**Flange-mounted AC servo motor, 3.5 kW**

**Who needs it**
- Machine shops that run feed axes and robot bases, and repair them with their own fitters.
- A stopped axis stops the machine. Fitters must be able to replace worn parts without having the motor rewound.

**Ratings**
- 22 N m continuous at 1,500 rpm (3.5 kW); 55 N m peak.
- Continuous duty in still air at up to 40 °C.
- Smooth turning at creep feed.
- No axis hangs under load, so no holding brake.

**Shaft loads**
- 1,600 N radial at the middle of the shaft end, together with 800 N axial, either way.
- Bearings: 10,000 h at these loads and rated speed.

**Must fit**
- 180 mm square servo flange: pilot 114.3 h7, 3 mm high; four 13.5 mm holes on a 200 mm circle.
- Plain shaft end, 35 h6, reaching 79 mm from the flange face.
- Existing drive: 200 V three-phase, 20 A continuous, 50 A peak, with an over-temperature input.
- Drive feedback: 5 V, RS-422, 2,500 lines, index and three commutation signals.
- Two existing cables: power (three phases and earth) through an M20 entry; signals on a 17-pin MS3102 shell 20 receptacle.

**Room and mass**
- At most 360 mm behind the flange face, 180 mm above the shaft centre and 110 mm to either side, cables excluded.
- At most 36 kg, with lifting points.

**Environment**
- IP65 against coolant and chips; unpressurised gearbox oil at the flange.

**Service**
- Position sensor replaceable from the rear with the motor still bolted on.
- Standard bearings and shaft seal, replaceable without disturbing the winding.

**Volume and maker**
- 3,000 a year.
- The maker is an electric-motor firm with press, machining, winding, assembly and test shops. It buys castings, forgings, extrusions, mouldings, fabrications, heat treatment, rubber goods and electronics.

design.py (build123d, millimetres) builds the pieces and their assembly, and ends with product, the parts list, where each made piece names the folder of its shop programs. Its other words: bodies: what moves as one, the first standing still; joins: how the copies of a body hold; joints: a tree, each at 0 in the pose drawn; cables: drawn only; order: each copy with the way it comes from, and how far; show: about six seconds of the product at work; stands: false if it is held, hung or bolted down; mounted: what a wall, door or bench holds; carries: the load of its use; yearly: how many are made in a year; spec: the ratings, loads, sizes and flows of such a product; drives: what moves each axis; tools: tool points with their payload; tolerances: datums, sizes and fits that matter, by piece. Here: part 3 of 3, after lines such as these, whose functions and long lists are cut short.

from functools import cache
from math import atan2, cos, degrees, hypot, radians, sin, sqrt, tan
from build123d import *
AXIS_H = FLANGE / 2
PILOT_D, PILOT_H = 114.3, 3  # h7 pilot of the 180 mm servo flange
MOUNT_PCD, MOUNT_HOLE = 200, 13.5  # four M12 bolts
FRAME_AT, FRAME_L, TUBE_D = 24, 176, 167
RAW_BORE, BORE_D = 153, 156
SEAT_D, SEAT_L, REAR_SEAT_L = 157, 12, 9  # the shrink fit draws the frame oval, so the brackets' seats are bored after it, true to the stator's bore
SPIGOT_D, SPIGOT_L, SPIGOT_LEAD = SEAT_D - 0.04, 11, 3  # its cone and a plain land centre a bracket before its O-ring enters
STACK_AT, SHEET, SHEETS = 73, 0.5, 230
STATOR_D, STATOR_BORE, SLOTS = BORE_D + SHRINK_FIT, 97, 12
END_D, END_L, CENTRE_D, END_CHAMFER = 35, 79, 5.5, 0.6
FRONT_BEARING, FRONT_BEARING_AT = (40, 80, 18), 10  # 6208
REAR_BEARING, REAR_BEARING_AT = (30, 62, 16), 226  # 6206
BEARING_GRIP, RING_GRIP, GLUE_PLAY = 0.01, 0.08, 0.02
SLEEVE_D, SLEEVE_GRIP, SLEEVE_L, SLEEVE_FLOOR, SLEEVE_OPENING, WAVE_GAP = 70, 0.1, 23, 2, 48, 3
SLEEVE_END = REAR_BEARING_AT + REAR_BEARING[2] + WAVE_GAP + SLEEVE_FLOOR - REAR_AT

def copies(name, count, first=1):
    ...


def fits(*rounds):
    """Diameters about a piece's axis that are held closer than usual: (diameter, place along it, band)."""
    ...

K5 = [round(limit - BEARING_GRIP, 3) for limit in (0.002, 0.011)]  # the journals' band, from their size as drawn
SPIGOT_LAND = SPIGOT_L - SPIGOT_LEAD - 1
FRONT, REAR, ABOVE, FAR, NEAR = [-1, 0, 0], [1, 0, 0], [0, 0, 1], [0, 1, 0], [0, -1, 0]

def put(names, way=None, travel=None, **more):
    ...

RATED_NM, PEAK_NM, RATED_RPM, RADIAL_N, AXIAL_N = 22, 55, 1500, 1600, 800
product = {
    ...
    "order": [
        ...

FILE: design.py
        {"group": "box", "steps": [  # the receptacle comes wired to the encoder's plug and the thermistors' socket
            put("Terminal box-1"), put("Cable gland-1", FAR, 15), put("Receptacle gasket-1", FAR, 10),
            put("Signal receptacle-1", FAR, 20), put(copies("Receptacle seal", 4), FAR, 20), put(copies("Receptacle screw", 4), FAR, 30),
            put("Thermistor socket-1", ABOVE, 45), put("Block screw-3", ABOVE, 50)]},
        put("Frame-1"),
        put("Stator pin-1", ABOVE, 20),
        put("@stator", REAR, 160),  # into the heated frame; the round pin leads its notch in; when it is cold, the frame's two seats are bored
        put("@rotor", FRONT, 260),
        put(copies("Front tie screw", 4), FRONT, 45),
        put("@rear bracket", REAR, 90),  # the leads go through its open lead hole first, while it is held short of the bearing
        put(copies("Rear tie screw", 4), REAR, 115),
        put("Grommet-1", REAR, 70),
        put("Ring lug-5", REAR, 50), put("Lock washer-9", REAR, 50), put("Earth screw-3", REAR, 55),
        put(["Shaft seal-1", "Seal garter-1"], FRONT, 90),
        put("@encoder", REAR, 50),
        put("Hub screw-1", REAR, 45),
        put(copies("Arm screw", 2, 3), REAR, 50),  # tightened when the encoder has been turned in its slots until its U track meets the back EMF
        put("Encoder cover-1", REAR, 30),
        put(copies("Encoder cover screw", 3), REAR, 12),
        put("Box gasket-1", ABOVE, 10),
        put("@box", ABOVE, 15),
        put(copies("Box screw", 4), ABOVE, 70),
        put("Encoder plug-1", path=[[0, 0, 15], [50, 0, 0]]),  # it hangs down through the box's floor, and is plugged in from the open rear
        put(copies("Grommet", 2, 2), ABOVE, 60),
        put("Thermistor plug-1", FRONT, 10),
        put("Terminal block-1", ABOVE, 45),
        put(copies("Block screw", 2), ABOVE, 50),
        put([*copies("Ring lug", 4), "Earth washer-1"], ABOVE, 45),
        put(copies("Lock washer", 8), ABOVE, 45),
        put([*copies("Terminal screw", 6), *copies("Earth screw", 2)], ABOVE, 50),
        put("Cover gasket-1", REAR, 15),
        put("Rear cover-1", REAR, 30),
        put(copies("Toothed washer", 4), REAR, 35),
        put(copies("Cover screw", 4), REAR, 45),
        put("Lid gasket-1", ABOVE, 10),
        put("Lid-1", ABOVE, 12),
        put(copies("Lid screw", 4), ABOVE, 25),
        put("Nameplate-1", ABOVE, 10),
        put(copies("Eyebolt", 2), ABOVE, 20),
    ],
    "tolerances": {
        "Shaft": fits((END_D, -END_L / 2, "h6"), (FRONT_BEARING[0] + BEARING_GRIP, FRONT_BEARING_AT + FRONT_BEARING[2] / 2, K5),
                      (REAR_BEARING[0] + BEARING_GRIP, REAR_BEARING_AT + REAR_BEARING[2] / 2, K5)),
        "Stator lamination": fits((STATOR_D, SHEET / 2, [-0.06, 0.06])),
        "Frame": fits((BORE_D, FRAME_L / 2, "JS7"), (SEAT_D, SEAT_L / 2, "JS7"), (SEAT_D, FRAME_L - REAR_SEAT_L / 2, "JS7")),
        "Front bracket": fits((PILOT_D, -PILOT_H / 2, "h7"), (SPIGOT_D, FRAME_AT + SPIGOT_LAND, "js7")),
        "Rear bracket": fits((SPIGOT_D, -SPIGOT_LAND, "js7"), (SLEEVE_D, SLEEVE_END - SLEEVE_L / 2, [0, 0.02])),
        "Bearing liner": fits((SLEEVE_D + SLEEVE_GRIP, SLEEVE_L / 2, [-0.02, 0])),
    },
    "show": [{"move": {"shaft": 720}, "seconds": 2}, {"move": {"shaft": 810}, "seconds": 0.7}, {"move": {"shaft": 900}, "seconds": 0.7}, {"move": {"shaft": 0}, "seconds": 2.6}],
    "carries": [{"on": ["Shaft-1"], "newtons": RADIAL_N}],
    "stands": False,
    "mounted": ["Front bracket-1"],
    "spec": {
        "grams": 32000,
        "volts": 200, "watts": 3500, "ip": 65,
        "mates": [["Front bracket-1", f"PCD {MOUNT_PCD}"]],
        "loads": [{"on": "Shaft-1", "newtons": RADIAL_N, "way": [0, 0, -1], "at": [-END_L / 2, 0, AXIS_H]},
                  {"on": "Shaft-1", "newtons": AXIAL_N, "way": REAR, "at": [-END_L, 0, AXIS_H]},
                  {"joint": "shaft", "newton_metres": PEAK_NM}],
    },
}
